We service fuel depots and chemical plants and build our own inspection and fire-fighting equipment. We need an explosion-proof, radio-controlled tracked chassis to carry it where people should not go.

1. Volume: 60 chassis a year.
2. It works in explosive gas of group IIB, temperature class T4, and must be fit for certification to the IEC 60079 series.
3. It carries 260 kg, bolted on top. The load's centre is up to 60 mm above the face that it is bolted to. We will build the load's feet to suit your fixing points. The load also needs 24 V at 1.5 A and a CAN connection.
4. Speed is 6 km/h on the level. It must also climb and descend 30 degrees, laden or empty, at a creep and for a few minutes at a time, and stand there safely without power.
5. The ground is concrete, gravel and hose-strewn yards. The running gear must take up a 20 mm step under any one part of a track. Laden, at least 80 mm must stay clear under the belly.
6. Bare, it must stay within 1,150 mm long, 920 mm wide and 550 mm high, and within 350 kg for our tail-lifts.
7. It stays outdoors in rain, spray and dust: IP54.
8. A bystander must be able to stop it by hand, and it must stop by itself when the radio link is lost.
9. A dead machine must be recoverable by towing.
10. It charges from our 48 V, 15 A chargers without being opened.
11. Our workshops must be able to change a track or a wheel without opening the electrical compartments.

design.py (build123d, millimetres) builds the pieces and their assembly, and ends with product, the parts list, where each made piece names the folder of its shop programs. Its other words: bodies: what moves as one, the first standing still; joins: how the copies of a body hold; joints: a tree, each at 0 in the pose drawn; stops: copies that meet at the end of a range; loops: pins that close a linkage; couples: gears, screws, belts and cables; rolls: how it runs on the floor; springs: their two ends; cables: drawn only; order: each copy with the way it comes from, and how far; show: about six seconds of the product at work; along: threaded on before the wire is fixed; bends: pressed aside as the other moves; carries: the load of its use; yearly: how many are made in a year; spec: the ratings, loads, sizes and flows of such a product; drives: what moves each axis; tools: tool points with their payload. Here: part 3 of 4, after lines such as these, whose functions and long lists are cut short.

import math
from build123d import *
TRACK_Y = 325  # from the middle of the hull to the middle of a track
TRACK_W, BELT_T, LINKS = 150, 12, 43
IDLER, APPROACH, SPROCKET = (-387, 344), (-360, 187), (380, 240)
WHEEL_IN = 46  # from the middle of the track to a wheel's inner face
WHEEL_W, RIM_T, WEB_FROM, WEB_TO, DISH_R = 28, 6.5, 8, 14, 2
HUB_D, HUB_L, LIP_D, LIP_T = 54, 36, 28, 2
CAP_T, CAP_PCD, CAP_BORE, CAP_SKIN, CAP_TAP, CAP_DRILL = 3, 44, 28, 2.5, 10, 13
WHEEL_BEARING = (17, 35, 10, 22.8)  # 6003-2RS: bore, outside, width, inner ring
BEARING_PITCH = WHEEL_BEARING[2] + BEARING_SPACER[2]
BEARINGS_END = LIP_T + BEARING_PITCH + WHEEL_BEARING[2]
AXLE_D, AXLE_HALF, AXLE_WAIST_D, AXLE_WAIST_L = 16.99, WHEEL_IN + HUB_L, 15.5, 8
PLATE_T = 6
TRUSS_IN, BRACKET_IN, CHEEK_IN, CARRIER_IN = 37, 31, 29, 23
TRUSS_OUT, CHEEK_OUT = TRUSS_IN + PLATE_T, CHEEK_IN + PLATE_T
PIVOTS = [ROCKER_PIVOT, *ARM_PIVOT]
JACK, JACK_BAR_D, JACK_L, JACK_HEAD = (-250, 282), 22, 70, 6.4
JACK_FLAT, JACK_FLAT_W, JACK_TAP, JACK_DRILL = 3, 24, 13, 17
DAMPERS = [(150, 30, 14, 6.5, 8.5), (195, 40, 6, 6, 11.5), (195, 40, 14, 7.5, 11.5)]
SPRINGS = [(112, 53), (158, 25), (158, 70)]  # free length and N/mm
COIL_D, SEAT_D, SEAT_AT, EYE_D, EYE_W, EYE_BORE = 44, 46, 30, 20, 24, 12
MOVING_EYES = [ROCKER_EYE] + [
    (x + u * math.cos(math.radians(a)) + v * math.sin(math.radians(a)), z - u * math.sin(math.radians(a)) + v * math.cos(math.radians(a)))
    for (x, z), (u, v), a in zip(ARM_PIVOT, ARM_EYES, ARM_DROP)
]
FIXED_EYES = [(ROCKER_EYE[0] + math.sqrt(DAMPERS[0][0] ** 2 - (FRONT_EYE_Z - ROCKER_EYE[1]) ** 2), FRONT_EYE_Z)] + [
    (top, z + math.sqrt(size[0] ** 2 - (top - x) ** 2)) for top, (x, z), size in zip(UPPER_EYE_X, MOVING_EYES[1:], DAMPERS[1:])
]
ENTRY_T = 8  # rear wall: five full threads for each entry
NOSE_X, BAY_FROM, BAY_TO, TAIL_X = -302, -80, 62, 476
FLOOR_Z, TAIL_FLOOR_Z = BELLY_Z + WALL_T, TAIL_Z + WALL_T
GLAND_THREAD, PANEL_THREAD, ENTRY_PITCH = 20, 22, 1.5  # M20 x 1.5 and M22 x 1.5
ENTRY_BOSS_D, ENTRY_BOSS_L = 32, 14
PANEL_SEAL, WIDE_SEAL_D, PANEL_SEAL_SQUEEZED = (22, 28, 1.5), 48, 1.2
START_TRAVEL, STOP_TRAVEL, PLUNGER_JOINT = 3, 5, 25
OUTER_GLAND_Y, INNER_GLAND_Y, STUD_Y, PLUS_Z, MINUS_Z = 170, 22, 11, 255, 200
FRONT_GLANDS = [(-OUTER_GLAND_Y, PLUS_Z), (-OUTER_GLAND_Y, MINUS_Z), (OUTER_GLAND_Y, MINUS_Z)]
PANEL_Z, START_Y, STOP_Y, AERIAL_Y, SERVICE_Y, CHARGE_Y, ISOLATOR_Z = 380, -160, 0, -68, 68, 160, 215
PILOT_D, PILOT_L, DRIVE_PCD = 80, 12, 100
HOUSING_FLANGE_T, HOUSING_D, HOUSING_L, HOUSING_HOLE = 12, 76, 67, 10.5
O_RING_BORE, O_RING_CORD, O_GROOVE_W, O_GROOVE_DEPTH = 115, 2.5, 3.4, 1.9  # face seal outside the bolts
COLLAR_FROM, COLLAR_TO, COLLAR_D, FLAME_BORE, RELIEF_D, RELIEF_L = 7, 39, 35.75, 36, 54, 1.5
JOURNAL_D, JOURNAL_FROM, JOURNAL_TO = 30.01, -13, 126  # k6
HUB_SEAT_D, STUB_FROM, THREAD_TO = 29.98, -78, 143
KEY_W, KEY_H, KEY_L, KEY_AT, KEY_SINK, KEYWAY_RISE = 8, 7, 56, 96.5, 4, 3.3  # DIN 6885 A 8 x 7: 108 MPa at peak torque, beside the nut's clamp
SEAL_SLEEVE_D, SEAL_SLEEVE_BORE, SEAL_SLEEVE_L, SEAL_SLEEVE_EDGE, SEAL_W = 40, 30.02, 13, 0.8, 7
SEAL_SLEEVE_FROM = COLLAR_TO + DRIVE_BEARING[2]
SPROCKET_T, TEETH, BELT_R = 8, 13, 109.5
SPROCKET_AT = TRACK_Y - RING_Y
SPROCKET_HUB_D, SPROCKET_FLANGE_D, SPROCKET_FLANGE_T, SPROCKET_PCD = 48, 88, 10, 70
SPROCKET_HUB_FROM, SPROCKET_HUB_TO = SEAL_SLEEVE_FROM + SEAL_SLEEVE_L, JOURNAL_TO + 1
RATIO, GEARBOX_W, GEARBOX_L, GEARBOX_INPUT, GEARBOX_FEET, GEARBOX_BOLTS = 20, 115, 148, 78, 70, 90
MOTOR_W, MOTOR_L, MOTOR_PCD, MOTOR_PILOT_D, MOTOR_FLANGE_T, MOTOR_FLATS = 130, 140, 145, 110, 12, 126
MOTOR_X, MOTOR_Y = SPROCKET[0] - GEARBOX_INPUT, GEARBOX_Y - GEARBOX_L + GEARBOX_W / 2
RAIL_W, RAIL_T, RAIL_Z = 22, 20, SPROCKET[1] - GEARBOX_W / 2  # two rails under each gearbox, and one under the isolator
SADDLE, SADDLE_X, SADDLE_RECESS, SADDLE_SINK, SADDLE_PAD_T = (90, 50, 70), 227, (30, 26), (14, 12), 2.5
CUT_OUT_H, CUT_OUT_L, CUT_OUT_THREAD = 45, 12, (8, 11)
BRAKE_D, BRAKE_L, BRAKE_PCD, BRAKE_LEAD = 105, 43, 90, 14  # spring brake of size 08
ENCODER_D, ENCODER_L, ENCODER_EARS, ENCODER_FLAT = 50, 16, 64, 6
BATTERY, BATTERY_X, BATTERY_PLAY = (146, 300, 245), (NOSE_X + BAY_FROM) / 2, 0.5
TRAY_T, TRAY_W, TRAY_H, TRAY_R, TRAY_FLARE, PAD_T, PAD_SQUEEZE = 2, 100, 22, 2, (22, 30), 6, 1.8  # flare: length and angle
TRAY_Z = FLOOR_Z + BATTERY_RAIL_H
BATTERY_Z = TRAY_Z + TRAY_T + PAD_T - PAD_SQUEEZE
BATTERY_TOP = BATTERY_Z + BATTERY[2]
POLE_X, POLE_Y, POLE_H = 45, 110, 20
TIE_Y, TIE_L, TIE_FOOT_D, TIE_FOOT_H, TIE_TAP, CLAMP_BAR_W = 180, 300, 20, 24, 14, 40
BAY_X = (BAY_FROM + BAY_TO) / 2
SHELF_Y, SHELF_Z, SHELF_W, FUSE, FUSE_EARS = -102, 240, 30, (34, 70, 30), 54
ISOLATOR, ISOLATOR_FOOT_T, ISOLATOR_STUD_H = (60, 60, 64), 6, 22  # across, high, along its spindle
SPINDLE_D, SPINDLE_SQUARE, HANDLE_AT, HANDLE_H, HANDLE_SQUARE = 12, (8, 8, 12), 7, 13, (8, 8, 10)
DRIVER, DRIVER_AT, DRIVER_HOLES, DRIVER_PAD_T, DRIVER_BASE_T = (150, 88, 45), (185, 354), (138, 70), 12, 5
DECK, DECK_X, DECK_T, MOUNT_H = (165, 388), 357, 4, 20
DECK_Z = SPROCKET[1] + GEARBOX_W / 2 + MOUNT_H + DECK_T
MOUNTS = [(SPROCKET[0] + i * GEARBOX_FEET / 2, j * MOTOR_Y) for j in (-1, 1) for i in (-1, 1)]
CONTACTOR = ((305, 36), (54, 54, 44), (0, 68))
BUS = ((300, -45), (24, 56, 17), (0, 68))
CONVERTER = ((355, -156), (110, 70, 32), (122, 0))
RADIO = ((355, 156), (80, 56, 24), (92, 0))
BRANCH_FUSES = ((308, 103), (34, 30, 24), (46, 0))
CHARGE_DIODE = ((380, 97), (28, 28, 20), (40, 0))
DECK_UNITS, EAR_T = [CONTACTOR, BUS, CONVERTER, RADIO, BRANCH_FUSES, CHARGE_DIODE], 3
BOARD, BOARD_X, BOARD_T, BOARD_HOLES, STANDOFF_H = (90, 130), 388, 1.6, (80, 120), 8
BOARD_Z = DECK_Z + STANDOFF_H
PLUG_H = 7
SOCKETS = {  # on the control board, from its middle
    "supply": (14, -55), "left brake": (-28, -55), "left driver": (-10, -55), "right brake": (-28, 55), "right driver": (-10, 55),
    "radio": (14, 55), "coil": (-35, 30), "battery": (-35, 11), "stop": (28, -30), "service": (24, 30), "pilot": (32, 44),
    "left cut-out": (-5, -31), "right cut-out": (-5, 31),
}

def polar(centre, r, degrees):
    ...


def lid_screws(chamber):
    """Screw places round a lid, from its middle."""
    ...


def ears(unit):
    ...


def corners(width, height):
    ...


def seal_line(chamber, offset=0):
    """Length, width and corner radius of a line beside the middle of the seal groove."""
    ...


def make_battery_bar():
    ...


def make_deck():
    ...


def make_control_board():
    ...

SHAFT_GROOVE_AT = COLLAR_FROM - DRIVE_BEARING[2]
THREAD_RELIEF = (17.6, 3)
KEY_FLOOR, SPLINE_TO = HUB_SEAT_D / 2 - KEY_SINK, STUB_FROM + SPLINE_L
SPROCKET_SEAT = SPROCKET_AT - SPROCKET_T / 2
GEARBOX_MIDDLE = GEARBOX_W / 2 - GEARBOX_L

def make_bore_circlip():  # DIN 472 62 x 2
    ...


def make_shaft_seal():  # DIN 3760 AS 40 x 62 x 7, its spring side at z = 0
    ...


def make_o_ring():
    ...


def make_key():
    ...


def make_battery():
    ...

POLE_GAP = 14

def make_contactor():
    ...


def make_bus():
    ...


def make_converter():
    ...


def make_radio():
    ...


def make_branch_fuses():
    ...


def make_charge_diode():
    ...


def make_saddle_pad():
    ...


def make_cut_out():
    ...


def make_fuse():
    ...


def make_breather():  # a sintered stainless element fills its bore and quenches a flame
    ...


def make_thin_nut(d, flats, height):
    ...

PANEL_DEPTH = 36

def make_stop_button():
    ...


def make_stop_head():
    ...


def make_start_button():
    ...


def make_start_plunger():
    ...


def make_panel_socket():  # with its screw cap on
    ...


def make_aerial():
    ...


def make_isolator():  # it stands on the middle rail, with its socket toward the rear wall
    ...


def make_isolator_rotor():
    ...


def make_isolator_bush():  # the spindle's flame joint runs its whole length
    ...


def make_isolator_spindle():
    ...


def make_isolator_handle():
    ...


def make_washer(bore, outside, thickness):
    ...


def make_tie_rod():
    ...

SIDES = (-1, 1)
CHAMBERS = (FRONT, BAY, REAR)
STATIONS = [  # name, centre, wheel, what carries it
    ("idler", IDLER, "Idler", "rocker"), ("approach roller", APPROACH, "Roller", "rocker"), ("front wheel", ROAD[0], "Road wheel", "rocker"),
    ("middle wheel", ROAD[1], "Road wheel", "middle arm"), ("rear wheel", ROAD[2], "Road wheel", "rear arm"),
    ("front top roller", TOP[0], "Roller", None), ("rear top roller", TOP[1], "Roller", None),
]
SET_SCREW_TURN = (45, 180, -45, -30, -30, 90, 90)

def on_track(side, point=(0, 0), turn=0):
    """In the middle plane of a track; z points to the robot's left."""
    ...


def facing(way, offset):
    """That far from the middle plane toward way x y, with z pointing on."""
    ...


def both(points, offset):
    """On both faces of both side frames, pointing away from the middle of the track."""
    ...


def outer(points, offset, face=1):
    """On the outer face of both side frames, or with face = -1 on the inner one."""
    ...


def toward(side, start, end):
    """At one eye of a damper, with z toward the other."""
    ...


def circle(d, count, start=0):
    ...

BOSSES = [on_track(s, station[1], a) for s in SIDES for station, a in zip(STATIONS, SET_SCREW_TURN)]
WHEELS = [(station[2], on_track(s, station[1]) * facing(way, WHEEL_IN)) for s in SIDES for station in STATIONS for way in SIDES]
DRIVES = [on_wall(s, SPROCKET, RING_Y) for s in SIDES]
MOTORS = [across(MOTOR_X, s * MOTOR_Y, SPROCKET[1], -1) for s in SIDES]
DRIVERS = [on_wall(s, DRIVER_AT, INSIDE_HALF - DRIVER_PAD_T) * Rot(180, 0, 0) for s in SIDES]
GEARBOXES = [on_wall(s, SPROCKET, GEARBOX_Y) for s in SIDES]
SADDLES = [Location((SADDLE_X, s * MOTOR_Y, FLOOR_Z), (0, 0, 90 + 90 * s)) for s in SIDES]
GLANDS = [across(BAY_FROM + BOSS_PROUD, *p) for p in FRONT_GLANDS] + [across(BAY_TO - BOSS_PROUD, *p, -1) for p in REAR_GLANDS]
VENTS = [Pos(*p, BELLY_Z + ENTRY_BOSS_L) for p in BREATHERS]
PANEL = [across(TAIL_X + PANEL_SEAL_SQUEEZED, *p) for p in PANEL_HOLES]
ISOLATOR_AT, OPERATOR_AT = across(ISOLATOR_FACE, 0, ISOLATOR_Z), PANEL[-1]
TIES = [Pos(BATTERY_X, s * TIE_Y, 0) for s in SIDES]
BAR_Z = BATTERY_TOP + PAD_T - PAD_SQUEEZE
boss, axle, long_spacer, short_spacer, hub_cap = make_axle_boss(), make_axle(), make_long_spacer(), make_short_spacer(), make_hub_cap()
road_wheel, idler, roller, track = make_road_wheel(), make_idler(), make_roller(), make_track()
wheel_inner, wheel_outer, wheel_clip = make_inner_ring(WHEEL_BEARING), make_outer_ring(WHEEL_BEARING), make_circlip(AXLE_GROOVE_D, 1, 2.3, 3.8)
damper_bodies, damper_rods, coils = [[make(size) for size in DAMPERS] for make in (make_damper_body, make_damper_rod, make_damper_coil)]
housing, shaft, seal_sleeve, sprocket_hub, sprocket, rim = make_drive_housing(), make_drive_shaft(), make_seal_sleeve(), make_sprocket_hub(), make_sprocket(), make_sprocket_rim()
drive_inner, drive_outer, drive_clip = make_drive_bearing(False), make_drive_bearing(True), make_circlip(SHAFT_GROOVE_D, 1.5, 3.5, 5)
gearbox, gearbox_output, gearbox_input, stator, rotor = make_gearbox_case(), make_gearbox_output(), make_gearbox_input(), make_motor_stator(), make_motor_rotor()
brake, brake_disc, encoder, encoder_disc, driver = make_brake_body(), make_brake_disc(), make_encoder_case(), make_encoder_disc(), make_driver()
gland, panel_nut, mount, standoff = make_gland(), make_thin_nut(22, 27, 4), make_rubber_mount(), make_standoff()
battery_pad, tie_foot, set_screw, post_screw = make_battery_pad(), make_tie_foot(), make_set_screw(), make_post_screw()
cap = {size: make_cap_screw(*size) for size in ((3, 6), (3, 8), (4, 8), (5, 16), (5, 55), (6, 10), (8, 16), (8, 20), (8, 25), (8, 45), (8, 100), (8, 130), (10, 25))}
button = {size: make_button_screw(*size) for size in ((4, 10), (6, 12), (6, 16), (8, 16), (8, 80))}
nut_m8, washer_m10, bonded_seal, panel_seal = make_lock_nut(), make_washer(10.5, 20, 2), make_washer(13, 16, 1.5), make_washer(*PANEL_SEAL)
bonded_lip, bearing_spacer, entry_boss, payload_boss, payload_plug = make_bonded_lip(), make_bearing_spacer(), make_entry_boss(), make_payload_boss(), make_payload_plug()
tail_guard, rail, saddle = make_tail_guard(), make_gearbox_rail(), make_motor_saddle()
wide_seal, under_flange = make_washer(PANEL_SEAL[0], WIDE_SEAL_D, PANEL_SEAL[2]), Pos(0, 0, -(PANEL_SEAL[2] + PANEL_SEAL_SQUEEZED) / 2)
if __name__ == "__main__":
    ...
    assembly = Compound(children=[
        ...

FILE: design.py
        *[toward(s, MOVING_EYES[2], FIXED_EYES[2]) * damper_rods[2] for s in SIDES],  # Rear damper rod
        *[toward(s, FIXED_EYES[2], MOVING_EYES[2]) * Pos(0, 0, SEAT_AT) * coils[2] for s in SIDES],  # Rear coil spring
        *[place * long_spacer for place in both(FIXED_EYES, 0)],  # Long spacer
        *[place * cap[8, 100] for place in outer(FIXED_EYES, TRUSS_OUT)],  # Long eye bolt
        *[place * nut_m8 for place in outer(FIXED_EYES, TRUSS_OUT, -1)],  # Upper eye nut
        *[place * short_spacer for place in both(MOVING_EYES, 0)],  # Short spacer
        *[place * button[8, 80] for place in outer(MOVING_EYES, CHEEK_OUT)],  # Short eye bolt
        *[place * nut_m8 for place in outer(MOVING_EYES, CHEEK_OUT, -1)],  # Lower eye nut

        *[place * boss for place in BOSSES],  # Axle boss
        *[place * axle for place in BOSSES],  # Axle
        *[place * Rot(0, 90, 0) * Pos(0, 0, AXLE_WAIST_D / 2 + 8) * set_screw for place in BOSSES],  # Axle set screw
        *[place * idler for kind, place in WHEELS if kind == "Idler"],  # Idler
        *[place * road_wheel for kind, place in WHEELS if kind == "Road wheel"],  # Road wheel
        *[place * roller for kind, place in WHEELS if kind == "Roller"],  # Roller
        *[place * Pos(0, 0, LIP_T + k * BEARING_PITCH) * wheel_inner for _, place in WHEELS for k in (0, 1)],  # Wheel bearing inner
        *[place * Pos(0, 0, LIP_T + k * BEARING_PITCH) * wheel_outer for _, place in WHEELS for k in (0, 1)],  # Wheel bearing outer
        *[place * Pos(0, 0, LIP_T + WHEEL_BEARING[2]) * bearing_spacer for _, place in WHEELS],  # Bearing spacer
        *[place * Pos(0, 0, BEARINGS_END + 0.05) * wheel_clip for _, place in WHEELS],  # Axle circlip
        *[place * Pos(0, 0, HUB_L) * hub_cap for _, place in WHEELS],  # Hub cap
        *[place * Pos(0, 0, HUB_L + CAP_T) * p * button[4, 10] for _, place in WHEELS for p in circle(CAP_PCD, 6, 30)],  # Hub screw
        *[on_track(s) * track for s in SIDES],  # Track

        *[place * housing for place in DRIVES],  # Drive housing
        *[place * Pos(0, 0, O_GROOVE_DEPTH - O_RING_CORD / 2) * make_o_ring() for place in DRIVES],  # Housing O-ring
        *[place * Pos(0, 0, HOUSING_FLANGE_T) * p * bonded_seal for place in DRIVES for p in circle(DRIVE_PCD, 4, 45)],  # Bonded seal
        *[place * Pos(0, 0, HOUSING_FLANGE_T) * p * bonded_lip for place in DRIVES for p in circle(DRIVE_PCD, 4, 45)],  # Bonded lip
        *[place * Pos(0, 0, HOUSING_FLANGE_T + 1.5) * p * cap[10, 25] for place in DRIVES for p in circle(DRIVE_PCD, 4, 45)],  # Housing screw
        *[place * shaft for place in DRIVES],  # Drive shaft
        *[place * Pos(0, 0, z) * drive_inner for place in DRIVES for z in (SHAFT_GROOVE_AT, COLLAR_TO)],  # Drive bearing inner
        *[place * Pos(0, 0, z) * drive_outer for place in DRIVES for z in (SHAFT_GROOVE_AT, COLLAR_TO)],  # Drive bearing outer
        *[place * Pos(0, 0, SHAFT_GROOVE_AT - 1.55) * drive_clip for place in DRIVES],  # Shaft circlip
        *[place * Pos(0, 0, SEAL_SLEEVE_FROM + 0.05) * make_bore_circlip() for place in DRIVES],  # Housing circlip
        *[place * Pos(0, 0, SEAL_SLEEVE_FROM) * seal_sleeve for place in DRIVES],  # Seal sleeve
        *[place * Pos(0, 0, HOUSING_L - SEAL_W - 0.5) * make_shaft_seal() for place in DRIVES],  # Shaft seal
        *[place * Location((KEY_FLOOR, 0, KEY_AT), (0, 90, 0)) * make_key() for place in DRIVES],  # Sprocket key
        *[place * sprocket_hub for place in DRIVES],  # Sprocket hub
        *[place * Pos(0, 0, SPROCKET_AT) * sprocket for place in DRIVES],  # Sprocket
        *[place * Pos(0, 0, SPROCKET_AT) * facing(-way, SPROCKET_T / 2) * rim for place in DRIVES for way in SIDES],  # Sprocket rim
        *[place * Pos(0, 0, SPROCKET_SEAT + SPROCKET_T) * p * cap[8, 16] for place in DRIVES for p in circle(SPROCKET_PCD, 6)],  # Sprocket screw
        *[place * Pos(0, 0, SPROCKET_HUB_TO) * make_washer(21, 37, 3) for place in DRIVES],  # Shaft washer
        *[place * Pos(0, 0, SPROCKET_HUB_TO + 3) * make_thin_nut(20, 30, 10) for place in DRIVES],  # Shaft nut
        *[place * gearbox for place in GEARBOXES],  # Gearbox case
        *[place * gearbox_output for place in GEARBOXES],  # Gearbox output
        *[Pos(SPROCKET[0] + x, s * MOTOR_Y + y, RAIL_Z + GEARBOX_W) * cap[8, 130] for s in SIDES for x, y in corners(GEARBOX_BOLTS, GEARBOX_BOLTS)],  # Gearbox screw
        *[place * gearbox_input for place in MOTORS],  # Gearbox input
        *[place * stator for place in MOTORS],  # Motor stator
        *[place * rotor for place in MOTORS],  # Motor rotor
        *[place * Pos(0, 0, MOTOR_FLANGE_T) * p * cap[8, 25] for place in MOTORS for p in circle(MOTOR_PCD, 4, 45)],  # Motor screw
        *[place * Pos(0, 0, MOTOR_L) * brake for place in MOTORS],  # Brake body
        *[place * Pos(0, 0, MOTOR_L) * brake_disc for place in MOTORS],  # Brake disc
        *[place * Pos(0, 0, MOTOR_L + BRAKE_L) * p * cap[5, 55] for place in MOTORS for p in circle(BRAKE_PCD, 3, 30)],  # Brake screw
        *[place * Pos(0, 0, MOTOR_L + BRAKE_L) * encoder for place in MOTORS],  # Encoder case
        *[place * Pos(0, 0, MOTOR_L + BRAKE_L) * encoder_disc for place in MOTORS],  # Encoder disc
        *[place * Pos(0, 0, MOTOR_L + BRAKE_L + 2) * p * cap[3, 8] for place in MOTORS for p in circle(ENCODER_EARS, 2)],  # Encoder screw
        *[place * saddle for place in SADDLES],  # Motor saddle
        *[place * Pos(0, 0, SADDLE[2] - SADDLE_SINK[1]) * cap[8, 45] for place in SADDLES],  # Saddle screw
        *[place * Pos(0, 0, SADDLE[2]) * make_saddle_pad() for place in SADDLES],  # Saddle pad
        *[place * Location((0, SADDLE[1] / 2, CUT_OUT_H), (-90, 0, 0)) * make_cut_out() for place in SADDLES],  # Thermal cut-out

        *[place * driver for place in DRIVERS],  # Motor driver
        *[place * Pos(*p, DRIVER_BASE_T) * cap[5, 16] for place in DRIVERS for p in corners(*DRIVER_HOLES)],  # Driver screw
        *[Pos(*p, DECK_Z - DECK_T - MOUNT_H) * mount for p in MOUNTS],  # Deck mount
        Pos(DECK_X, 0, DECK_Z) * make_deck(),  # Deck-1
        *[Pos(*p, DECK_Z) * cap[6, 10] for p in MOUNTS],  # Deck screw
        Pos(*CONTACTOR[0], DECK_Z) * make_contactor(),  # Contactor-1
        Pos(*BUS[0], DECK_Z) * make_bus(),  # Negative bus-1
        Pos(*CONVERTER[0], DECK_Z) * make_converter(),  # Converter-1
        Pos(*RADIO[0], DECK_Z) * make_radio(),  # Radio-1
        Pos(*BRANCH_FUSES[0], DECK_Z) * make_branch_fuses(),  # Branch fuses-1
        Pos(*CHARGE_DIODE[0], DECK_Z) * make_charge_diode(),  # Charge diode-1
        *[Pos(*p, DECK_Z + EAR_T) * cap[4, 8] for unit in DECK_UNITS for p in ears(unit)],  # Unit screw
        *[Pos(BOARD_X + x, y, DECK_Z) * standoff for x, y in corners(*BOARD_HOLES)],  # Standoff
        Pos(BOARD_X, 0, BOARD_Z) * make_control_board(),  # Control board-1
        *[Pos(BOARD_X + x, y, BOARD_Z + BOARD_T) * cap[3, 6] for x, y in corners(*BOARD_HOLES)],  # Board screw
        PANEL[0] * make_start_button(),  # Start button-1
        PANEL[0] * make_start_plunger(),  # Start plunger-1
        PANEL[1] * make_stop_button(),  # Emergency stop-1
        PANEL[1] * make_stop_head(),  # Stop head-1
        PANEL[2] * make_aerial(),  # Aerial-1
        PANEL[3] * make_panel_socket(),  # Service socket-1
        PANEL[4] * make_panel_socket(),  # Charge socket-1
        *[place * under_flange * panel_seal for place in PANEL[:2] + PANEL[3:]],  # Panel seal
        PANEL[2] * under_flange * wide_seal,  # Wide seal-1
        *[place * facing(1, ENTRY_T + PANEL_SEAL_SQUEEZED) * panel_nut for place in PANEL[:-1]],  # Panel nut
        *[place * gland for place in GLANDS],  # Gland
        *[place * make_breather() for place in VENTS],  # Breather
        Pos(BAY_X, SHELF_Y, SHELF_Z) * make_fuse(),  # Main fuse-1
        *[Pos(BAY_X + s * FUSE_EARS / 2, SHELF_Y, SHELF_Z + EAR_T) * cap[4, 8] for s in SIDES],  # Fuse screw
        ISOLATOR_AT * make_isolator(),  # Isolator-1
        ISOLATOR_AT * make_isolator_rotor(),  # Isolator rotor-1
        *[Pos(SPROCKET[0] + s * GEARBOX_BOLTS / 2, 0, RAIL_Z + ISOLATOR_FOOT_T) * cap[8, 20] for s in SIDES],  # Isolator screw
        OPERATOR_AT * make_isolator_bush(),  # Isolator bush-1
        OPERATOR_AT * make_isolator_spindle(),  # Isolator spindle-1
        OPERATOR_AT * Pos(0, 0, HANDLE_AT) * make_isolator_handle(),  # Isolator handle-1
        OPERATOR_AT * Pos(0, 0, HANDLE_AT + HANDLE_H) * button[4, 10],  # Handle screw-1
        *[Pos(BATTERY_X + x, 0, z) * battery_pad for x, z in ((-28, TRAY_Z + TRAY_T), (28, TRAY_Z + TRAY_T), (0, BAR_Z - PAD_T))],  # Battery pad
        Pos(BATTERY_X, 0, BATTERY_Z) * make_battery(),  # Battery-1
        Pos(BATTERY_X, 0, BAR_Z) * make_battery_bar(),  # Battery bar-1
        *[place * Pos(0, 0, FLOOR_Z + TIE_FOOT_H - TIE_TAP + TIE_L) * make_tie_rod() for place in TIES],  # Tie rod
        *[place * Pos(0, 0, BAR_Z + PLATE_T) * nut_m8 for place in TIES],  # Tie nut
    ])


# ================================================================ product
HULL_PAINT, FRAME_PAINT, WHEEL_GREY, BRIGHT = "#4b4d50 paint", "#616467 paint", "#55585b paint", "zinc steel"
S235, S355, C45, FREE_CUTTING, ALUMINIUM = "mild steel S235", "structural steel S355", "steel C45", "free-cutting steel 11SMnPb30", "aluminium 6061-T6"
UP, DOWN, AFT, FORE = [0, 0, 1], [0, 0, -1], [1, 0, 0], [-1, 0, 0]
SIDE_NAMES = ("left", "right")
LINK_NAMES = ("rocker", "middle arm", "rear arm")
LID_SCREW_COUNT = sum(len(lid_screws(c)) for c in CHAMBERS)


def made(material, finish, *names, **more):
    return {name: {"folder": name.lower().replace(" ", "_"), "material": material, "finish": finish, **more} for name in names}


def standard(size, *names, finish=BRIGHT):
    return {name: {"bought": size, "finish": finish} for name in names}


def unit(sold_as, material, finish, grams, *threads, **more):
    return {"bought": sold_as, "material": material, "finish": finish, "grams": grams, **({"threads": list(threads)} if threads else {}), **more}


def thread(male, d, pitch, start, end, at=(0, 0)):
    return {"male": male, "d": d, "pitch": pitch, "from": [*at, start], "to": [*at, end]}


def nth(name, index, each=1):
    """The names of the index-th set of copies of a piece."""
    return [f"{name}-{index * each + k + 1}" for k in range(each)]


def one(name, index):
    return f"{name}-{index + 1}"


def put(copies, way=None, travel=60):
    copies = [copies] if isinstance(copies, str) else copies
    return {"put": copies, "from": list(way), "travel": travel} if way else {"put": copies}


def built(name, steps, way=None, travel=60, path=None):
    """A group that is built aside and then put in."""
    return [{"group": name, "steps": steps}, {"put": ["@" + name], "path": path} if path else put("@" + name, way, travel)]


def point(side, place, offset=0):
    return [place[0], side * TRACK_Y + offset, place[1]]


def heading(start, end):
    length = math.dist(start, end)
    return [(end[0] - start[0]) / length, 0, (end[1] - start[1]) / length]


def swing(k, stroke):
    """Degrees that link k turns while its damper closes by stroke."""
    a, b, fitted = math.dist(PIVOTS[k], FIXED_EYES[k]), math.dist(PIVOTS[k], MOVING_EYES[k]), math.dist(FIXED_EYES[k], MOVING_EYES[k])
    before, after = [math.degrees(math.acos((a * a + b * b - c * c) / (2 * a * b))) for c in (fitted, fitted - stroke)]
    return round(before - after, 1)


def wheel_name(index):
    kind = WHEELS[index][0]
    return one(kind, sum(w[0] == kind for w in WHEELS[:index]))

def lead(d, colour, *through):
    """A cable along straight runs between the given corners, bent at a little over three diameters."""
    spots, r = [Vector(p) for p in through], 3 * d + 0.5
    ways = [(b - a).normalized() for a, b in zip(spots, spots[1:])]
    line = [(spots[0], ways[0])]
    for corner, before, after in zip(spots[1:], ways, ways[1:]):
        tangent = r * math.tan(math.radians(before.get_angle(after)) / 2)
        line += [(corner - before * tangent, before), (corner + after * tangent, after)]
    line.append((spots[-1], ways[-1]))
    line = [p for k, p in enumerate(line) if k == 0 or (p[0] - line[k - 1][0]).length > 0.01]
    return {"d": d, "finish": f"{colour} rubber", "through": [["hull", list(p), list(way)] for p, way in line]}


def to_board(socket, height):
    """The last two corners of a cable that comes down on a socket of the control board."""
    x, y = SOCKETS[socket]
    return (BOARD_X + x, y, height), (BOARD_X + x, y, BOARD_Z + BOARD_T + PLUG_H)


def seal_length(chamber):
    length, width, r = seal_line(chamber)
    return round(2 * (length + width) - (8 - 2 * math.pi) * r)


def damper(kind, size, spring, *grams):
    """The three parts of one bought coil-over."""
    sold_as = f"coil-over damper {size[0]} between eyes, stroke {size[1] + size[2]}, spring {size[3]} x {COIL_D} x {spring[0]} free, {spring[1]} N/mm"
    return {
        kind + " damper body": unit(sold_as, "steel", "blackened steel", grams[0]),
        kind + " damper rod": unit(sold_as, "steel", "blackened steel", grams[1]),
        kind + " coil spring": unit(sold_as, "spring steel", "#1c1c1c paint", grams[2]),
    }


BONDED_SEAL = "bonded seal washer M10, 10.7 x 16 x 1.5, nitrile"
GEARBOX = "foot-mounted right-angle planetary gearbox 115, 20:1, 240 N m, splined hollow output JIS D 2001 28 x 26 x 1"
MOTOR = "brushless motor 130, 48 V 2000 W 3000 rpm, 6.4 N m, with Hall sensors and thermistor"
BRAKE = "spring-applied holding brake 10 N m, 24 V 25 W, bore 14, tapped for an encoder"
ENCODER = "hollow-shaft encoder 50, 1024 lines, 5 V"
SWITCH = "base-mounted battery isolator switch 60 V 200 A, 8 mm square socket, detents at on and off"
OPERATOR = "flameproof rotary operator Ex db IIB, stainless, M22 x 1.5, spindle 12, IP66"
START = "flameproof push button Ex db IIB, stainless, M22 x 1.5, latching, flush, 60 V 5 A, IP66"
STOP = "flameproof emergency stop button Ex db IIB, stainless, M22 x 1.5, 40 mm head, latching, NC, 24 V 6 A, IP66"
BARREL = thread(True, 22, 1.5, 0, -16)

pieces = {
    # Flameproof case for gas group IIB, for a blast of 8 bar. At the test's 12 bar its plates and frames bear up to 320 MPa (450 in a few notches) and bulge 1 mm.
    # The lid screws then carry up to 24 kN, and are of class 12.9. Each hull is stress-relieved after welding, then machined, and tested with water.
    **made(S355, HULL_PAINT, "Floor", "Side wall", "Front wall", "Rear wall", "Front bulkhead", "Rear bulkhead", "Front lid", "Bay lid", "Rear lid", "Post"),
    **made(S355, HULL_PAINT, "Battery frame", "Bay frame", "Motor frame", "Rear frame", "Side rib", "Lid rib", "Tail guard", "Entry boss", "Payload boss"),
    **made(S355, HULL_PAINT, "Front flange", "Bay flange", "Rear flange"),
    **made(S235, HULL_PAINT, "Nose pad", "Post pad", "Drive ring", "Driver pad", "Fuse shelf", "Battery tray", "Tie foot", "Battery bar", "Gearbox rail", "Tail bar"),
    **made(S235, "black paint", "Port block"),
    **made(S355, FRAME_PAINT, "Truss", "Roller bracket", "Pin keeper", "Pivot tube", "Arm cheek", "Arm web", "Rocker plate", "Carrier plate", "Clamp bar", "Thrust block", "Axle boss"),
    **made(S235, FRAME_PAINT, "Sprocket rim"),
    **made("wear steel 450 HB", FRAME_PAINT, "Sprocket"),
    **made(C45, BRIGHT, "Post cap", "Pivot pin", "Axle", "Jack bar", "Sprocket hub"),
    **made(C45, "blackened steel", "Seal sleeve"),
    **made(C45, HULL_PAINT, "Drive housing"),
    **made(FREE_CUTTING, FRAME_PAINT, "Truss spacer"),
    **made(FREE_CUTTING, BRIGHT, "Post sleeve", "Bearing spacer"),
    **made("alloy steel 42CrMo4", BRIGHT, "Drive shaft", "Long spacer", "Short spacer"),
    **made(ALUMINIUM, WHEEL_GREY, "Road wheel", "Idler", "Roller", "Hub cap"),
    **made("aluminium 5052-H32", "aluminium", "Deck"),
    **made(ALUMINIUM, "aluminium", "Motor saddle"),
    **made("foam", "black rubber", "Battery pad"),
    **made("FR4", "green", "Control board"),
    **standard("ISO4762 M8x20", "Lid screw", "Isolator screw"), **standard("ISO4762 M8x16", "Sprocket screw"), **standard("ISO4762 M8x25", "Motor screw"),
    **standard("ISO4762 M10x25", "Clamp screw", "Housing screw"), **standard("ISO4762 M8x130", "Gearbox screw"), **standard("ISO4762 M8x45", "Saddle screw"),
    **standard("ISO4026 M12x12", "Payload plug", finish=HULL_PAINT),
    **standard("ISO4762 M6x10", "Deck screw", "Keeper screw"), **standard("ISO4762 M5x55", "Brake screw"), **standard("ISO4762 M5x16", "Driver screw"),
    **standard("ISO4762 M4x8", "Unit screw", "Fuse screw"), **standard("ISO4762 M3x8", "Encoder screw"), **standard("ISO4762 M3x6", "Board screw"),
    **standard("ISO7380 M4x10", "Hub screw", "Handle screw"), **standard("ISO7380 M6x12", "Pin screw"), **standard("ISO7380 M8x16", "Jack bar screw"),
    **standard("ISO7380 M6x12", "Bracket screw", finish="blackened steel"), **standard("ISO7380 M6x16", "Spacer screw", finish="blackened steel"),
    **standard("ISO4762 M8x100", "Long eye bolt"), **standard("ISO7380 M8x80", "Short eye bolt"), **standard("ISO10642 M10x120", "Post screw"),
    **standard("ISO4026 M6x8", "Axle set screw"), **standard("ISO4017 M10x70", "Jack screw"), **standard("ISO4035 M10", "Jack nut"),
    **standard("ISO7040 M8", "Upper eye nut", "Lower eye nut", "Tie nut"), **standard("ISO4035 M20x1.5", "Shaft nut"), **standard("ROD M8x300", "Tie rod"),
    **standard("ISO7089 M10", "Clamp washer"), **standard("ISO7089 M20", "Shaft washer"), **standard("ORING 115x2.5", "Housing O-ring", finish="black rubber"),
    **standard("BEARING 6003", "Wheel bearing inner", "Wheel bearing outer", finish="steel"),
    "Drive bearing inner": unit("ball bearing 6206-2RS, 30 x 62 x 16", "bearing steel 100Cr6", "steel", 60),
    "Drive bearing outer": unit("ball bearing 6206-2RS, 30 x 62 x 16", "bearing steel 100Cr6", "steel", 140),
    "Pivot bush": unit("flanged composite bush 16 x 18 x 17, flange 24", "mild steel strip with sintered bronze and PTFE lining", "tin-plated steel", 8.3),
    "Axle circlip": unit("shaft circlip DIN 471 17 x 1, groove 16.2 x 1.1", "spring steel", "blackened spring steel", 0.8),
    "Shaft circlip": unit("shaft circlip DIN 471 30 x 1.5, groove 28.6 x 1.6", "spring steel", "blackened spring steel", 3.3),
    "Housing circlip": unit("bore circlip DIN 472 62 x 2, groove 65 x 2.15", "spring steel", "blackened spring steel", 11),
    "Shaft seal": unit("rotary shaft seal 40 x 62 x 7, type AS, nbr", "rubber", "black rubber", 27),
    "Bonded seal": unit(BONDED_SEAL, "zinc steel", BRIGHT, 0.8),
    "Bonded lip": unit(BONDED_SEAL, "rubber NBR", "black rubber", 0.1),
    "Sprocket key": unit("parallel key DIN6885 A 8 x 7 x 56, steel C45", C45, "bright steel", 24),
    **{name: unit(f"O-ring cord 3, NBR, spliced, {length} long", "rubber NBR", "black rubber", round(length / 115, 1))
       for name, length in zip(("Front seal", "Bay seal", "Rear seal"), map(seal_length, CHAMBERS))},
    "Track": unit(f"antistatic rubber track belt 150 x 56 x {LINKS} links, with steel cords and cores", "rubber", "#161616 rubber", 10500),
    **damper("Front", DAMPERS[0], SPRINGS[0], 240, 150, 260),
    **damper("Middle", DAMPERS[1], SPRINGS[1], 300, 170, 305),
    **damper("Rear", DAMPERS[2], SPRINGS[2], 300, 170, 460),
    "Gearbox case": unit(
        GEARBOX, "aluminium", "#2f3134 paint", 4600,
        *[{"male": False, "d": 8, "pitch": 1.25, "from": [-GEARBOX_INPUT, y, GEARBOX_MIDDLE + z], "to": [18 - GEARBOX_INPUT, y, GEARBOX_MIDDLE + z]}
          for y, z in (polar((0, 0), MOTOR_PCD / 2, 45 + 90 * k) for k in range(4))],
        *[{"male": False, "d": 6, "pitch": 1, "from": [i * GEARBOX_FEET / 2, j * GEARBOX_W / 2, GEARBOX_MIDDLE], "to": [i * GEARBOX_FEET / 2, j * (GEARBOX_W / 2 - 20), GEARBOX_MIDDLE]}
          for i in SIDES for j in SIDES]),
    "Gearbox output": unit(GEARBOX, "steel", "steel", 2400),
    "Gearbox input": unit(GEARBOX, "steel", "steel", 450),
    "Motor stator": unit(MOTOR, "aluminium", "black paint", 4800, *[thread(False, 5, 0.8, MOTOR_L, MOTOR_L - 15, polar((0, 0), BRAKE_PCD / 2, 30 + 120 * k)) for k in range(3)]),
    "Motor rotor": unit(MOTOR, "steel", "steel", 2000),
    "Brake body": unit(BRAKE, S235, BRIGHT, 1350, *[thread(False, 3, 0.5, BRAKE_L, BRAKE_L - 8, (k * ENCODER_EARS / 2, 0)) for k in SIDES]),
    "Brake disc": unit(BRAKE, "steel hub, aluminium disc with linings", "black linings", 150),
    "Encoder case": unit(ENCODER, "PC", "black plastic", 30),
    "Encoder disc": unit(ENCODER, "aluminium", "aluminium", 10),
    "Motor driver": unit("brushless motor driver 48 V, 80 A, 150 A peak, CAN, Hall, thermistor and encoder inputs", "aluminium", "#23407a paint", 950),
    "Battery": unit("lithium iron phosphate battery pack 48 V 45 Ah, 200 A peak, with BMS protection, thermistors and CAN", "aluminium", "#2b5fa8 paint", 19000),
    "Contactor": unit("sealed DC contactor 60 V 200 A with precharge resistor and auxiliary contact, coil 24 V 6 W", "PA6-GF30", "black plastic", 430),
    "Negative bus": unit("shrouded terminal bus bar 60 V 250 A", "PA6-GF30", "black plastic", 130),
    "Converter": unit("DC-DC converter 48 V to 24 V, 6 A, 150 W, with input fuse", "aluminium", "aluminium", 380),
    "Radio": unit("radio receiver module 868 MHz, 5 V 0.5 W, serial", "aluminium", "grey paint", 110),
    "Main fuse": unit("bolt-down fuse 58 V 125 A in its covered holder", "PA6-GF30", "black plastic", 140),
    "Branch fuses": unit("two-way blade fuse holder 58 V, common feed, with fuses 5 A and 20 A", "PA6-GF30", "black plastic", 35),
    "Charge diode": unit("blocking diode module 100 V 30 A, ideal-diode type", "PA6-GF30", "black plastic", 35),
    "Thermal cut-out": unit("bimetal thermostat 90 C, opens when hot, 24 V 10 A, M4 stud", "brass", "black plastic", 9, thread(True, 4, 0.7, 0, -6)),
    "Saddle pad": unit("thermal gap pad 90 x 50 x 2.5, 3 W/mK", "silicone", "grey rubber", 32),
    "Isolator": unit(SWITCH, "PA6-GF30", "black plastic", 380),
    "Isolator rotor": unit(SWITCH, "PA6-GF30", "black plastic", 10),
    "Isolator bush": unit(OPERATOR, "stainless steel 304", "stainless steel", 90, BARREL),
    "Isolator spindle": unit(OPERATOR, "stainless steel 304", "stainless steel", 75, thread(False, 4, 0.7, HANDLE_AT + HANDLE_SQUARE[2], HANDLE_AT + 1)),
    "Isolator handle": unit("switch handle 56 long, for an 8 mm square spindle", "PA6-GF30", "black plastic", 15),
    "Start button": unit(START, "stainless steel 304", "stainless steel", 80, BARREL),
    "Start plunger": unit(START, "stainless steel 304", "stainless steel", 17),
    "Emergency stop": unit(STOP, "stainless steel 304", "stainless steel", 115, BARREL),
    "Stop head": unit(STOP, "stainless steel 304", "red paint", 110),
    "Aerial": unit("flameproof antenna coupler Ex db [ia] IIB with low-profile 868 MHz aerial, potted, M22 x 1.5, IP66", "stainless steel 304", "black paint", 180, BARREL),
    "Service socket": unit("flameproof socket Ex db IIB with screw cap, potted, M22 x 1.5, 4 pins, 24 V 2 A and CAN, IP66", "brass", "nickel", 140, BARREL),
    "Charge socket": unit("flameproof socket Ex db IIB with screw cap, potted, M22 x 1.5, 60 V 25 A, 2 power and 2 pilot pins, IP66", "brass", "nickel", 140, BARREL),
    "Panel nut": unit("panel nut M22 x 1.5", "brass", "nickel", 8, thread(False, 22, 1.5, 0, 4)),
    "Breather": unit("flameproof breather and drain Ex db IIB, M20 x 1.5, sintered element, IP66", "stainless steel 316", "stainless steel", 60, thread(True, 20, 1.5, 0, -12)),
    "Panel seal": unit("flat sealing washer 22 x 28 x 1.5, NBR", "rubber NBR", "black rubber", 0.5),
    "Wide seal": unit("flat sealing washer 22 x 48 x 1.5, NBR", "rubber NBR", "black rubber", 2.7),
    "Gland": unit("flameproof brass cable gland M20 x 1.5, cable 7 to 10.5 mm", "brass", "nickel", 50, thread(True, 20, 1.5, 0, -15)),
    "Deck mount": unit("rubber buffer mount 20 x 20 M6, stud 18 mm and tapped hole", "zinc steel and rubber", "black", 20, thread(True, 6, 1, 0, -18), thread(False, 6, 1, MOUNT_H, MOUNT_H - 7)),
    "Standoff": unit("brass board pillar M3, 8 high, with 6 mm stud", "brass", "brass", 1.7, thread(True, 3, 0.5, 0, -6), thread(False, 3, 0.5, STANDOFF_H, STANDOFF_H - 6)),
}
pieces["Drive shaft"]["threads"] = [thread(True, 20, 1.5, JOURNAL_TO + THREAD_RELIEF[1], THREAD_TO)]
pieces["Tie foot"]["threads"] = [thread(False, 8, 1.25, TIE_FOOT_H, 0)]
pieces["Entry boss"]["threads"] = [thread(False, GLAND_THREAD, ENTRY_PITCH, 0, -ENTRY_BOSS_L)]
pieces["Jack bar"]["threads"] = [
    {"male": False, "d": 10, "pitch": 1.5, "from": [JACK_BAR_D / 2 - JACK_FLAT, 0, 0], "to": [-JACK_BAR_D / 2, 0, 0]},
    *[thread(False, 8, 1.25, s * CHEEK_IN, s * (CHEEK_IN - JACK_TAP)) for s in SIDES],
]

bodies, joins, joints, stops, loops, couples, springs, bends, drives = {"hull": []}, [], [], [], [], [], [], [], []
hull_steps, drive_steps, side_steps = [], [], []
RIB_ENDS = {"Side rib": ("Front wall", "Front bulkhead"), "Driver pad": ("Motor frame",)}

for n, (s, side) in enumerate(zip(SIDES, SIDE_NAMES)):
    out, inward = [0, s, 0], [0, -s, 0]
    near, far = 1 - n, n  # in a pair of copies: the one toward the hull, and the outer one
    track_name = one("Track", n)

    def axles(stations):
        """Steps that slide the axles into their bosses and lock them."""
        return [put([one("Axle", 7 * n + k) for k in stations], out, 150)] + [
            put(one("Axle set screw", 7 * n + k), heading((0, 0), polar((0, 0), 1, SET_SCREW_TURN[k])), 12) for k in stations]

    def weldment(plates, between):
        """Steps and seams of two plates with what stands between them."""
        joins.extend([plate, piece, "weld"] for plate in plates for piece in between)  # MIG fillets
        return [put(plates[near]), put(between, out, 100), put(plates[far], out, 60)]

    # ---- rocker and arms, each with its damper
    frame = [
        put(nth("Truss", n, 2)[near]),
        put(nth("Truss spacer", n, 3) + nth("Post sleeve", n, 3) + nth("Pivot pin", n, 3), out, 100),
        put(nth("Spacer screw", n, 6)[near::2], inward, 20),
    ]
    for k, link in enumerate(LINK_NAMES):
        name, i = f"{side} {link}", 3 * n + k
        size, kind = DAMPERS[k], ("Front", "Middle", "Rear")[k]
        body, rod, coil = one(kind + " damper body", n), one(kind + " damper rod", n), one(kind + " coil spring", n)
        tube_name, bushes, spacers = one("Pivot tube", i), nth("Pivot bush", i, 2), nth("Short spacer", i, 2)
        stations = [m for m, station in enumerate(STATIONS) if station[3] == link]
        bosses = [one("Axle boss", 7 * n + m) for m in stations]
        pressed = [put(bushes[near], inward, 20), put(bushes[far], out, 20)]
        if k == 0:
            plates, carriers, inside = nth("Rocker plate", n, 2), nth("Carrier plate", n, 2), nth("Clamp bar", n, 2) + [one("Thrust block", n)]
            own = plates + carriers + inside + nth("Clamp washer", n, 4) + nth("Clamp screw", n, 4) + nth("Jack bar screw", n, 2) + [one(p, n) for p in ("Jack bar", "Jack screw", "Jack nut")]
            steps = [  # the rocker is welded on a gauge 0.1 wider than its carrier, and the faces that slide are masked for coating
                *weldment(plates, [tube_name]), *pressed, put(one("Jack bar", n), UP, 90),
                put(nth("Jack bar screw", n, 2)[near], inward, 20), put(nth("Jack bar screw", n, 2)[far], out, 20),
                # the head presses on the thrust block; it and its lock nut lie ahead of the rocker's edge, open to a spanner from above
                *built(f"{side} jack", [put(one("Jack screw", n)), put(one("Jack nut", n), AFT, 60)], FORE, 60),
                *built(f"{side} carrier", weldment(carriers, bosses + inside) + axles(stations), FORE, 120),
                *[put(nth(p, n, 4)[m::2], way, 30) for p in ("Clamp washer", "Clamp screw") for m, way in ((near, inward), (far, out))],
            ]
        else:
            plates, web_name = nth("Arm cheek", 2 * n + k - 1, 2), one("Arm web", 2 * n + k - 1)
            own = plates + [web_name]
            steps = [*weldment(plates, [tube_name, *bosses, web_name]), *pressed, *axles(stations)]
        along, travel = heading(MOVING_EYES[k], FIXED_EYES[k]), [swing(k, -size[2]), swing(k, size[1])]
        eyes = [put([spacers[m], nth("Long spacer", i, 2)[m]], way, 20) for m, way in ((near, inward), (far, out))]
        steps += [*built(name + " strut", [put([body, rod, coil]), *eyes], along, 80), put(one("Short eye bolt", i), out, 90), put(one("Lower eye nut", i), inward, 20)]
        frame += built(name, steps, out, 160)
        bodies[name] = own + [tube_name, *bushes, *spacers, one("Short eye bolt", i), one("Lower eye nut", i)]
        bodies[name + " damper"], bodies[name + " rod"] = [body, coil], [rod]
        joins += [[b, tube_name, "press"] for b in bushes]
        joints += [
            {"name": name, "type": "hinge", "on": "hull", "moves": name, "at": point(s, PIVOTS[k]), "axis": [0, -1 if k else 1, 0], "range": travel},
            {"name": name + " damper", "type": "hinge", "on": "hull", "moves": name + " damper", "at": point(s, FIXED_EYES[k]), "axis": [0, 1, 0]},
            {"name": name + " stroke", "type": "slide", "on": name + " damper", "moves": name + " rod", "at": point(s, MOVING_EYES[k]), "axis": along, "range": [-size[2], size[1]]},
        ]
        loops.append({"between": [name + " rod", name], "at": point(s, MOVING_EYES[k]), "axis": [0, 1, 0]})
        stops += [{"joint": name, "at": end, "between": [rod, body]} for end in travel]
        springs.append({"copy": coil, "from": [name + " damper", [p - SEAT_AT * a for p, a in zip(point(s, FIXED_EYES[k]), along)]],
                        "to": [name + " rod", [p + SEAT_AT * a for p, a in zip(point(s, MOVING_EYES[k]), along)]]})
    frame += [
        put(nth("Truss", n, 2)[far], out, 60), put(nth("Spacer screw", n, 6)[far::2], out, 20),
        put(nth("Pin keeper", n, 3), out, 20), put(nth("Pin screw", n, 3) + nth("Keeper screw", n, 3), out, 20),
        put(nth("Long eye bolt", n, 3), out, 110), put(nth("Upper eye nut", n, 3), inward, 20),
        *built(f"{side} bracket", weldment(nth("Roller bracket", n, 2), [one("Axle boss", 7 * n + m) for m in (5, 6)]) + axles((5, 6)), UP, 80),
        put(nth("Bracket screw", n, 4)[near::2], inward, 20), put(nth("Bracket screw", n, 4)[far::2], out, 20),
    ]

    # ---- wheels: the outer halves go on after the track, whose guide lugs cannot pass them
    outer_wheels = []
    for m, way, steps in ((near, inward, frame), (far, out, outer_wheels)):
        halves = [2 * (7 * n + k) + m for k in range(7)]
        for h, (station, centre, _, link) in zip(halves, STATIONS):
            name, holder = f"{side} {station} {'outer' if m == far else 'inner'}", f"{side} {link}" if link else "hull"
            inners, outers = nth("Wheel bearing inner", h, 2), nth("Wheel bearing outer", h, 2)
            first, second = [put(list(rings), way, 40) for rings in zip(inners, outers)]
            steps += built(name, [put(wheel_name(h)), first, put(one("Bearing spacer", h), way, 40), second], way, 45)
            bodies[name] = [wheel_name(h), *outers, one("Hub cap", h), *nth("Hub screw", h, 6)]
            bodies[holder] += inners + [one("Bearing spacer", h), one("Axle circlip", h)] + [one(p, h // 2) for p in ("Axle boss", "Axle", "Axle set screw") if m == far]
            joins += [[ring, wheel_name(h), "press"] for ring in outers] + [[one("Axle circlip", h), one("Axle", h // 2), "snap"]]
            joints.append({"name": name, "type": "hinge", "on": holder, "moves": name, "at": point(s, centre, way[1] * (WHEEL_IN + WHEEL_W / 2)), "axis": [0, -1, 0]})
            couples.append({"follows": name, "drive": f"{side} drive", "between": [wheel_name(h), one("Sprocket", n)], "belt": track_name})
            bends += [[track_name, wheel_name(h)]] * bool(link)
        steps += [put([one("Axle circlip", h) for h in halves], way, 20), put([one("Hub cap", h) for h in halves], way, 20),
                  put([name for h in halves for name in nth("Hub screw", h, 6)], way, 15)]

    # ---- drive
    name = f"{side} drive"
    inners, outers = nth("Drive bearing inner", n, 2), nth("Drive bearing outer", n, 2)
    shaft_name, housing_name = one("Drive shaft", n), one("Drive housing", n)
    bodies[name] = [one(p, n) for p in ("Drive shaft", "Shaft circlip", "Seal sleeve", "Sprocket key", "Sprocket hub", "Sprocket", "Shaft washer", "Shaft nut", "Gearbox output")]
    bodies[name] += inners + nth("Sprocket rim", n, 2) + nth("Sprocket screw", n, 6)
    bodies[f"{side} rotor"] = [one(p, n) for p in ("Motor rotor", "Gearbox input", "Brake disc", "Encoder disc")]
    joins += [[ring, shaft_name, "press"] for ring in inners] + [[rim_name, one("Sprocket", n), "weld"] for rim_name in nth("Sprocket rim", n, 2)]
    joins += [[one("Shaft seal", n), housing_name, "press"], [one("Shaft circlip", n), shaft_name, "snap"], [one("Housing circlip", n), housing_name, "snap"]]
    joins.append([one("Saddle pad", n), one("Motor saddle", n), "glue"])
    joins.append([one("Seal sleeve", n), shaft_name, "glue"])  # retaining compound: it shuts the way from the keyway to the bearings
    joints += [
        {"name": name, "type": "hinge", "on": "hull", "moves": name, "at": point(s, SPROCKET), "axis": [0, -1, 0]},
        {"name": f"{side} rotor", "type": "hinge", "on": "hull", "moves": f"{side} rotor", "at": [MOTOR_X, s * MOTOR_Y, SPROCKET[1]], "axis": [s, 0, 0]},
    ]
    couples.append({"follows": f"{side} rotor", "drive": name, "ratio": RATIO, "between": [one("Gearbox input", n), one("Gearbox output", n)], "unit": True})
    # 6.4 N m x 20 x 0.92. With 260 kg, 30 degrees ask 187 N m (75 A) to climb, a duty of minutes, and 160 to hold.
    # The brake gives 200, less than the gearbox's 240, and stops the laden chassis at 0.55 g.
    drives.append({"joint": name, "by": [one("Motor stator", n), one("Motor rotor", n)], "rated": 117, "peak": 234, "speed": 830, "brake": True})
    drive_steps += [
        *built(f"{side} saddle", [put(one("Motor saddle", n)), put(one("Thermal cut-out", n), inward, 10)], UP, 340),
        put(one("Saddle screw", n), UP, 340), put(one("Saddle pad", n), UP, 280),
        *built(f"{side} gearmotor", [
            put([one("Gearbox " + p, n) for p in ("case", "output", "input")]), put([one("Motor stator", n), one("Motor rotor", n)], FORE, 60), put(nth("Motor screw", n, 4), FORE, 30),
            put([one("Brake body", n), one("Brake disc", n)], FORE, 70), put(nth("Brake screw", n, 3), FORE, 70),
            put([one("Encoder case", n), one("Encoder disc", n)], FORE, 20), put(nth("Encoder screw", n, 2), FORE, 20),
        ], UP, 280),  # let down on its rails and saddle by eye bolts in the gearbox's top
        *built(f"{side} cartridge", [
            put(housing_name), put(shaft_name, out, 150), put([inners[1], outers[1]], out, 110), put([inners[0], outers[0]], inward, 100), put(one("Shaft circlip", n), inward, 80),
            put(one("Housing circlip", n), out, 100), put(one("Seal sleeve", n), out, 100), put(one("Shaft seal", n), out, 100), put(one("Housing O-ring", n), inward, 90),
            put(one("Sprocket key", n), AFT, 20),
        ], out, 90),
        put(nth("Bonded seal", n, 4) + nth("Bonded lip", n, 4), out, 60), put(nth("Housing screw", n, 4), out, 60),
        put(nth("Gearbox screw", n, 4), UP, 280),  # tightened last, once the spline has lined the gearbox up
    ]
    side_steps += [
        *built(f"{side} frame", frame, out, 110), put(nth("Post cap", n, 3), out, 20), put(nth("Post screw", n, 3), out, 130),
        *built(f"{side} sprocket", [
            put(one("Sprocket", n)), put(nth("Sprocket rim", n, 2)[0], inward, 20), put(nth("Sprocket rim", n, 2)[1], out, 20),
            put(one("Sprocket hub", n), inward, 30), put(nth("Sprocket screw", n, 6), out, 20),
            {"put": [track_name], "in_place": "wound"},  # the endless belt is draped round the teeth, and slid on with them
        ], out, 180),
        put(one("Shaft washer", n), out, 40), put(one("Shaft nut", n), out, 40), *outer_wheels,
    ]

    # ---- side wall with all that is welded to it
    wall = one("Side wall", n)
    joins += [[wall, p, "weld"] for p in nth("Post pad", n, 3) + nth("Post", n, 3) + [one(p, n) for p in ("Drive ring", "Driver pad", "Side rib")]]
    joins += [[one(p, n), other + "-1", "weld"] for p, others in RIB_ENDS.items() for other in others]
    joins += [[pad, p, "weld"] for pad, p in zip(nth("Post pad", n, 3), nth("Post", n, 3))]
    joins += [[wall, p + "-1", "weld"] for p in ("Floor", "Front bulkhead", "Rear bulkhead", "Front wall", "Rear wall", "Front flange", "Bay flange", "Rear flange")]
    joins += [[wall, p + "-1", "weld"] for p in ("Motor frame", "Rear frame")]
    hull_steps += built(f"{side} wall", [
        put(wall), put(nth("Post pad", n, 3) + [one("Drive ring", n)], out, 30), put(nth("Post", n, 3), out, 30),
        put([one(p, n) for p in ("Driver pad", "Side rib")], inward, 20)], out, 60)

joins += [[a + "-1", b + "-1", "weld"] for a, others in {
    "Floor": ("Front bulkhead", "Rear bulkhead", "Front wall", "Rear wall", "Motor frame", "Rear frame"),
    "Front bulkhead": ("Front flange", "Bay flange", "Fuse shelf"), "Rear bulkhead": ("Rear flange", "Bay flange", "Fuse shelf"),
    "Front wall": ("Front flange", "Port block"), "Rear flange": ("Rear wall", "Rear frame"),
}.items() for b in others]
joins += [[copy, other + "-1", "weld"] for copies, others in (
    (nth("Battery frame", 0, 3), ("Floor", "Front wall", "Front bulkhead", "Front flange", "Battery tray")),
    (nth("Bay frame", 0, 2), ("Floor", "Front bulkhead", "Rear bulkhead", "Bay flange")),
    (nth("Tie foot", 0, 4), ("Floor",)), (nth("Gearbox rail", 0, 5), ("Floor", "Rear wall")), (nth("Nose pad", 0, 2), ("Front wall",)),
    (nth("Entry boss", 0, 3), ("Front bulkhead",)), (nth("Entry boss", 1, 3), ("Rear bulkhead",)), (nth("Entry boss", 3, 2), ("Floor",)),
    (nth("Tail guard", 0, 2), ("Rear wall", "Tail bar")),
    (nth("Payload boss", 0, 4), ("Front lid",)), (nth("Payload boss", 1, 4) + nth("Lid rib", 0, 4), ("Rear lid",)),
) for copy in copies for other in others]
joins += [[pad, holder, "glue"] for pad, holder in zip(nth("Battery pad", 0, 3), ("Battery tray-1", "Battery tray-1", "Battery bar-1"))]

# ---- switches: each keeps its setting by its own latch or detent
for name, kind, case, moving, place, axis, travel in (
    ("start", "slide", "Start button-1", ["Start plunger-1"], PANEL[0], FORE, START_TRAVEL),
    ("stop", "slide", "Emergency stop-1", ["Stop head-1"], PANEL[1], FORE, STOP_TRAVEL),
    ("isolator", "hinge", "Isolator-1", ["Isolator rotor-1", "Isolator spindle-1", "Isolator handle-1", "Handle screw-1"], ISOLATOR_AT, AFT, 90),
):
    bodies[name] = moving
    joints.append({"name": name, "type": kind, "on": "hull", "moves": name, "at": list(place.position), "axis": axis, "range": [0, travel], "holds_by": [moving[0], case]})
    stops += [{"joint": name, "at": end, "between": [moving[0], case]} for end in (0, travel)]

# Every screw, rod, plain nut and entry that has no lock nut is set with medium threadlocker.
order = [
    put("Floor-1"), put([*nth("Entry boss", 3, 2), *nth("Tie foot", 0, 4), *nth("Gearbox rail", 0, 5), "Motor frame-1", "Rear frame-1"], UP),
    put(nth("Battery frame", 0, 3) + nth("Bay frame", 0, 2), UP),
    put("Battery tray-1", UP, 320),
    *built("front bulkhead", [put("Front bulkhead-1"), put(nth("Entry boss", 0, 3), AFT, 20)], UP, 320),
    *built("rear bulkhead", [put("Rear bulkhead-1"), put(nth("Entry boss", 1, 3), FORE, 20)], UP, 320), put("Fuse shelf-1", UP, 190),
    *built("nose", [put("Front wall-1"), put("Port block-1", AFT, 30), put(nth("Nose pad", 0, 2), FORE, 20)], FORE, 40), *hull_steps,
    *built("tail", [put("Rear wall-1"), put(nth("Tail guard", 0, 2), AFT, 20), put("Tail bar-1", [0, 1, 0], 260)], AFT, 30),
    put("Bay flange-1", UP, 90), put(["Front flange-1", "Rear flange-1"], UP, 30),
    *[{"put": [one("Gland", k)], "path": [[50 if k < len(FRONT_GLANDS) else -50, 0, 0], [0, 0, 300]]} for k in range(len(GLANDS))],
    put(nth("Breather", 0, 2), UP, 340),
    put(["Isolator-1", "Isolator rotor-1"], UP, 260), put(nth("Isolator screw", 0, 2), UP, 280),
    *drive_steps, *side_steps,
    *[step for n, s in enumerate(SIDES) for step in (
        {"put": [one("Motor driver", n)], "path": [[0, -20 * s, 0], [0, 0, 160]]}, {"put": nth("Driver screw", n, 4), "path": [[0, -30 * s, 0], [0, 0, 160]]})],
    put(nth("Deck mount", 0, 4), UP, 160),
    *built("deck", [
        put("Deck-1"), put(["Contactor-1", "Negative bus-1", "Converter-1", "Radio-1", "Branch fuses-1", "Charge diode-1", *nth("Standoff", 0, 4)], UP, 20),
        put(nth("Unit screw", 0, 2 * len(DECK_UNITS)), UP, 80), put("Control board-1", UP, 80), put(nth("Board screw", 0, 4), UP, 20)], UP, 130),
    put(nth("Deck screw", 0, 4), UP, 120),
    put([*nth("Panel seal", 0, 5), "Wide seal-1"], AFT, 10),
    put(["Start button-1", "Start plunger-1", "Emergency stop-1", "Stop head-1", "Aerial-1", "Service socket-1", "Charge socket-1"], AFT, 45), put(nth("Panel nut", 0, 5), FORE, 30),
    put(["Isolator bush-1", "Isolator spindle-1"], AFT, 90), put("Isolator handle-1", AFT, 20), put("Handle screw-1", AFT, 20),
    put("Main fuse-1", UP, 200), put(nth("Fuse screw", 0, 2), UP, 200),
    put(nth("Battery pad", 0, 2), UP, 340), put(nth("Tie rod", 0, 2), UP, 330), put("Battery-1", UP, 340),
    *built("battery clamp", [put("Battery bar-1"), put("Battery pad-3", DOWN, 10)], UP, 80), put(nth("Tie nut", 0, 2), UP, 70),
    put(["Front seal-1", "Bay seal-1", "Rear seal-1"], UP, 90),
    put("Bay lid-1", UP, 100),
    *built("front lid", [put("Front lid-1"), put(nth("Payload boss", 0, 4), DOWN, 20)], UP, 30),
    *built("rear lid", [put("Rear lid-1"), put(nth("Payload boss", 1, 4) + nth("Lid rib", 0, 4), DOWN, 20)], UP, 60),
    put(nth("Payload plug", 0, 8), UP, 20), put(nth("Lid screw", 0, LID_SCREW_COUNT), UP, 25),
]

# Rails and what they feed:
#   48 V, 95 A rated and 190 A peak: battery, 125 A fuse, isolator and contactor to both drivers, back over the negative bus (25 mm2, then 16 mm2).
#   Each driver feeds its motor's three phases (10 mm2, 47 A rated, 95 A peak) and reads Hall sensors with thermistor, and the encoder, over two screened cables.
#   48 V, ahead of the contactor, over a 5 A branch fuse: through the start button to the converter (1.5 mm2).
#   Charging, 15 A: socket, blocking diode and 20 A branch fuse to the battery (4 mm2). The diode keeps the pins dead, and with the plug's pilot loop shut the board holds the contactor open.
#   24 V, 6 A: converter to control board.
#   24 V, 4.4 A, through the emergency stop and both thermal cut-outs: the contactor's coil (0.25 A) and both brakes (1.05 A each), each with its own switch
#   and an 18 V clamp on the board, so that they drop within about 50 ms; and over a 2 A fuse the service socket. The coil's cable brings back the auxiliary contact.
#   5 V, 0.5 A, made on the board: radio, controller and CAN. CAN reaches both drivers, the battery and the service socket, past a TVS array at each of its four plugs.
# The sealed hull sheds about 300 W, a laden cruise on the level; beyond that the drivers derate by the motors' thermistors, and the cut-outs keep the skin under 135 C (T4).
# Each lead ends in a ring lug or a keyed plug and is tied to its neighbours every 100 mm; lugs, plugs and ties are not drawn
POLE_Z, POLE_END = BATTERY_TOP + POLE_H / 2, POLE_Y + 12
CONTACTOR_X, CONTACTOR_TOP = CONTACTOR[0][0], DECK_Z + CONTACTOR[1][2]
FEED_Y, LOAD_Y, FEED_Z, LOAD_Z, RETURN_Z = CONTACTOR[0][1] - POLE_GAP, CONTACTOR[0][1] + POLE_GAP, CONTACTOR_TOP + 7.5, CONTACTOR_TOP + 20, CONTACTOR_TOP - 2
BUS_X, BUS_TOP, BUS_Z = BUS[0][0], DECK_Z + BUS[1][2], DECK_Z + 11
CONVERTER_TOP, RADIO_TOP, BRANCH_TOP = [DECK_Z + size[2] for _, size, _ in (CONVERTER, RADIO, BRANCH_FUSES)]
(BRANCH_X, BRANCH_Y), BRANCH_FEED_Z = BRANCH_FUSES[0], CONTACTOR_TOP + 3.5
PANEL_BACK, DRIVER_FEED_X, STUD_X = TAIL_X + PANEL_SEAL_SQUEEZED - PANEL_DEPTH, DRIVER_AT[0] + 52, SPROCKET[0] - 10
(DIODE_X, DIODE_Y), DIODE_TOP, CUT_OUT_Z = CHARGE_DIODE[0], DECK_Z + CHARGE_DIODE[1][2], FLOOR_Z + CUT_OUT_H
BRAKE_LEAD_X, ENCODER_X = MOTOR_X - MOTOR_L - BRAKE_L + BRAKE_LEAD, MOTOR_X - MOTOR_L - BRAKE_L - ENCODER_L / 2
cables = [
    lead(10, "red", (BATTERY_X + POLE_X, -POLE_END, POLE_Z), (BATTERY_X + POLE_X, -OUTER_GLAND_Y, POLE_Z), (BATTERY_X + POLE_X, -OUTER_GLAND_Y, PLUS_Z),
         (BAY_X, -OUTER_GLAND_Y, PLUS_Z), (BAY_X, SHELF_Y - FUSE[1] / 2, PLUS_Z)),
    lead(10, "red", (BAY_X, SHELF_Y + FUSE[1] / 2, PLUS_Z), (BAY_X, -STUD_Y, PLUS_Z), (STUD_X, -STUD_Y, PLUS_Z)),
    lead(10, "red", (STUD_X, STUD_Y, PLUS_Z), (190, STUD_Y, PLUS_Z), (190, FEED_Y, FEED_Z), (CONTACTOR_X - 8, FEED_Y, FEED_Z)),
    lead(10, "black", (BATTERY_X - POLE_X, -POLE_END, POLE_Z), (BATTERY_X - POLE_X, -OUTER_GLAND_Y, POLE_Z), (BATTERY_X - POLE_X, -OUTER_GLAND_Y, MINUS_Z), (BAY_X, -OUTER_GLAND_Y, MINUS_Z),
         (BAY_X, -INNER_GLAND_Y, MINUS_Z), (220, -INNER_GLAND_Y, MINUS_Z), (220, -INNER_GLAND_Y, BUS_Z), (BUS_X - 12, -INNER_GLAND_Y, BUS_Z)),
    lead(7, "violet", (BATTERY_X + POLE_X, POLE_END, POLE_Z), (BATTERY_X + POLE_X, OUTER_GLAND_Y, POLE_Z), (BATTERY_X + POLE_X, OUTER_GLAND_Y, MINUS_Z), (BAY_X, OUTER_GLAND_Y, MINUS_Z),
         (BAY_X, INNER_GLAND_Y, MINUS_Z), (130, INNER_GLAND_Y, MINUS_Z), (130, SOCKETS["battery"][1], 250), (130, SOCKETS["battery"][1], 405), *to_board("battery", 405)),
    lead(4, "red", (CONTACTOR_X + 8, FEED_Y, BRANCH_FEED_Z), (338, FEED_Y, BRANCH_FEED_Z), (338, BRANCH_Y - 9, BRANCH_FEED_Z), (BRANCH_X - 8, BRANCH_Y - 9, BRANCH_FEED_Z),
         (BRANCH_X - 8, BRANCH_Y - 9, BRANCH_TOP)),
    lead(3, "red", (BRANCH_X + 10, BRANCH_Y + 9, BRANCH_TOP), (BRANCH_X + 10, BRANCH_Y + 9, PANEL_Z), (BRANCH_X + 10, START_Y + 4, PANEL_Z), (PANEL_BACK, START_Y + 4, PANEL_Z)),
    lead(3, "red", (PANEL_BACK, START_Y - 4, PANEL_Z), (400, START_Y - 4, PANEL_Z), (400, START_Y - 4, CONVERTER_TOP)),
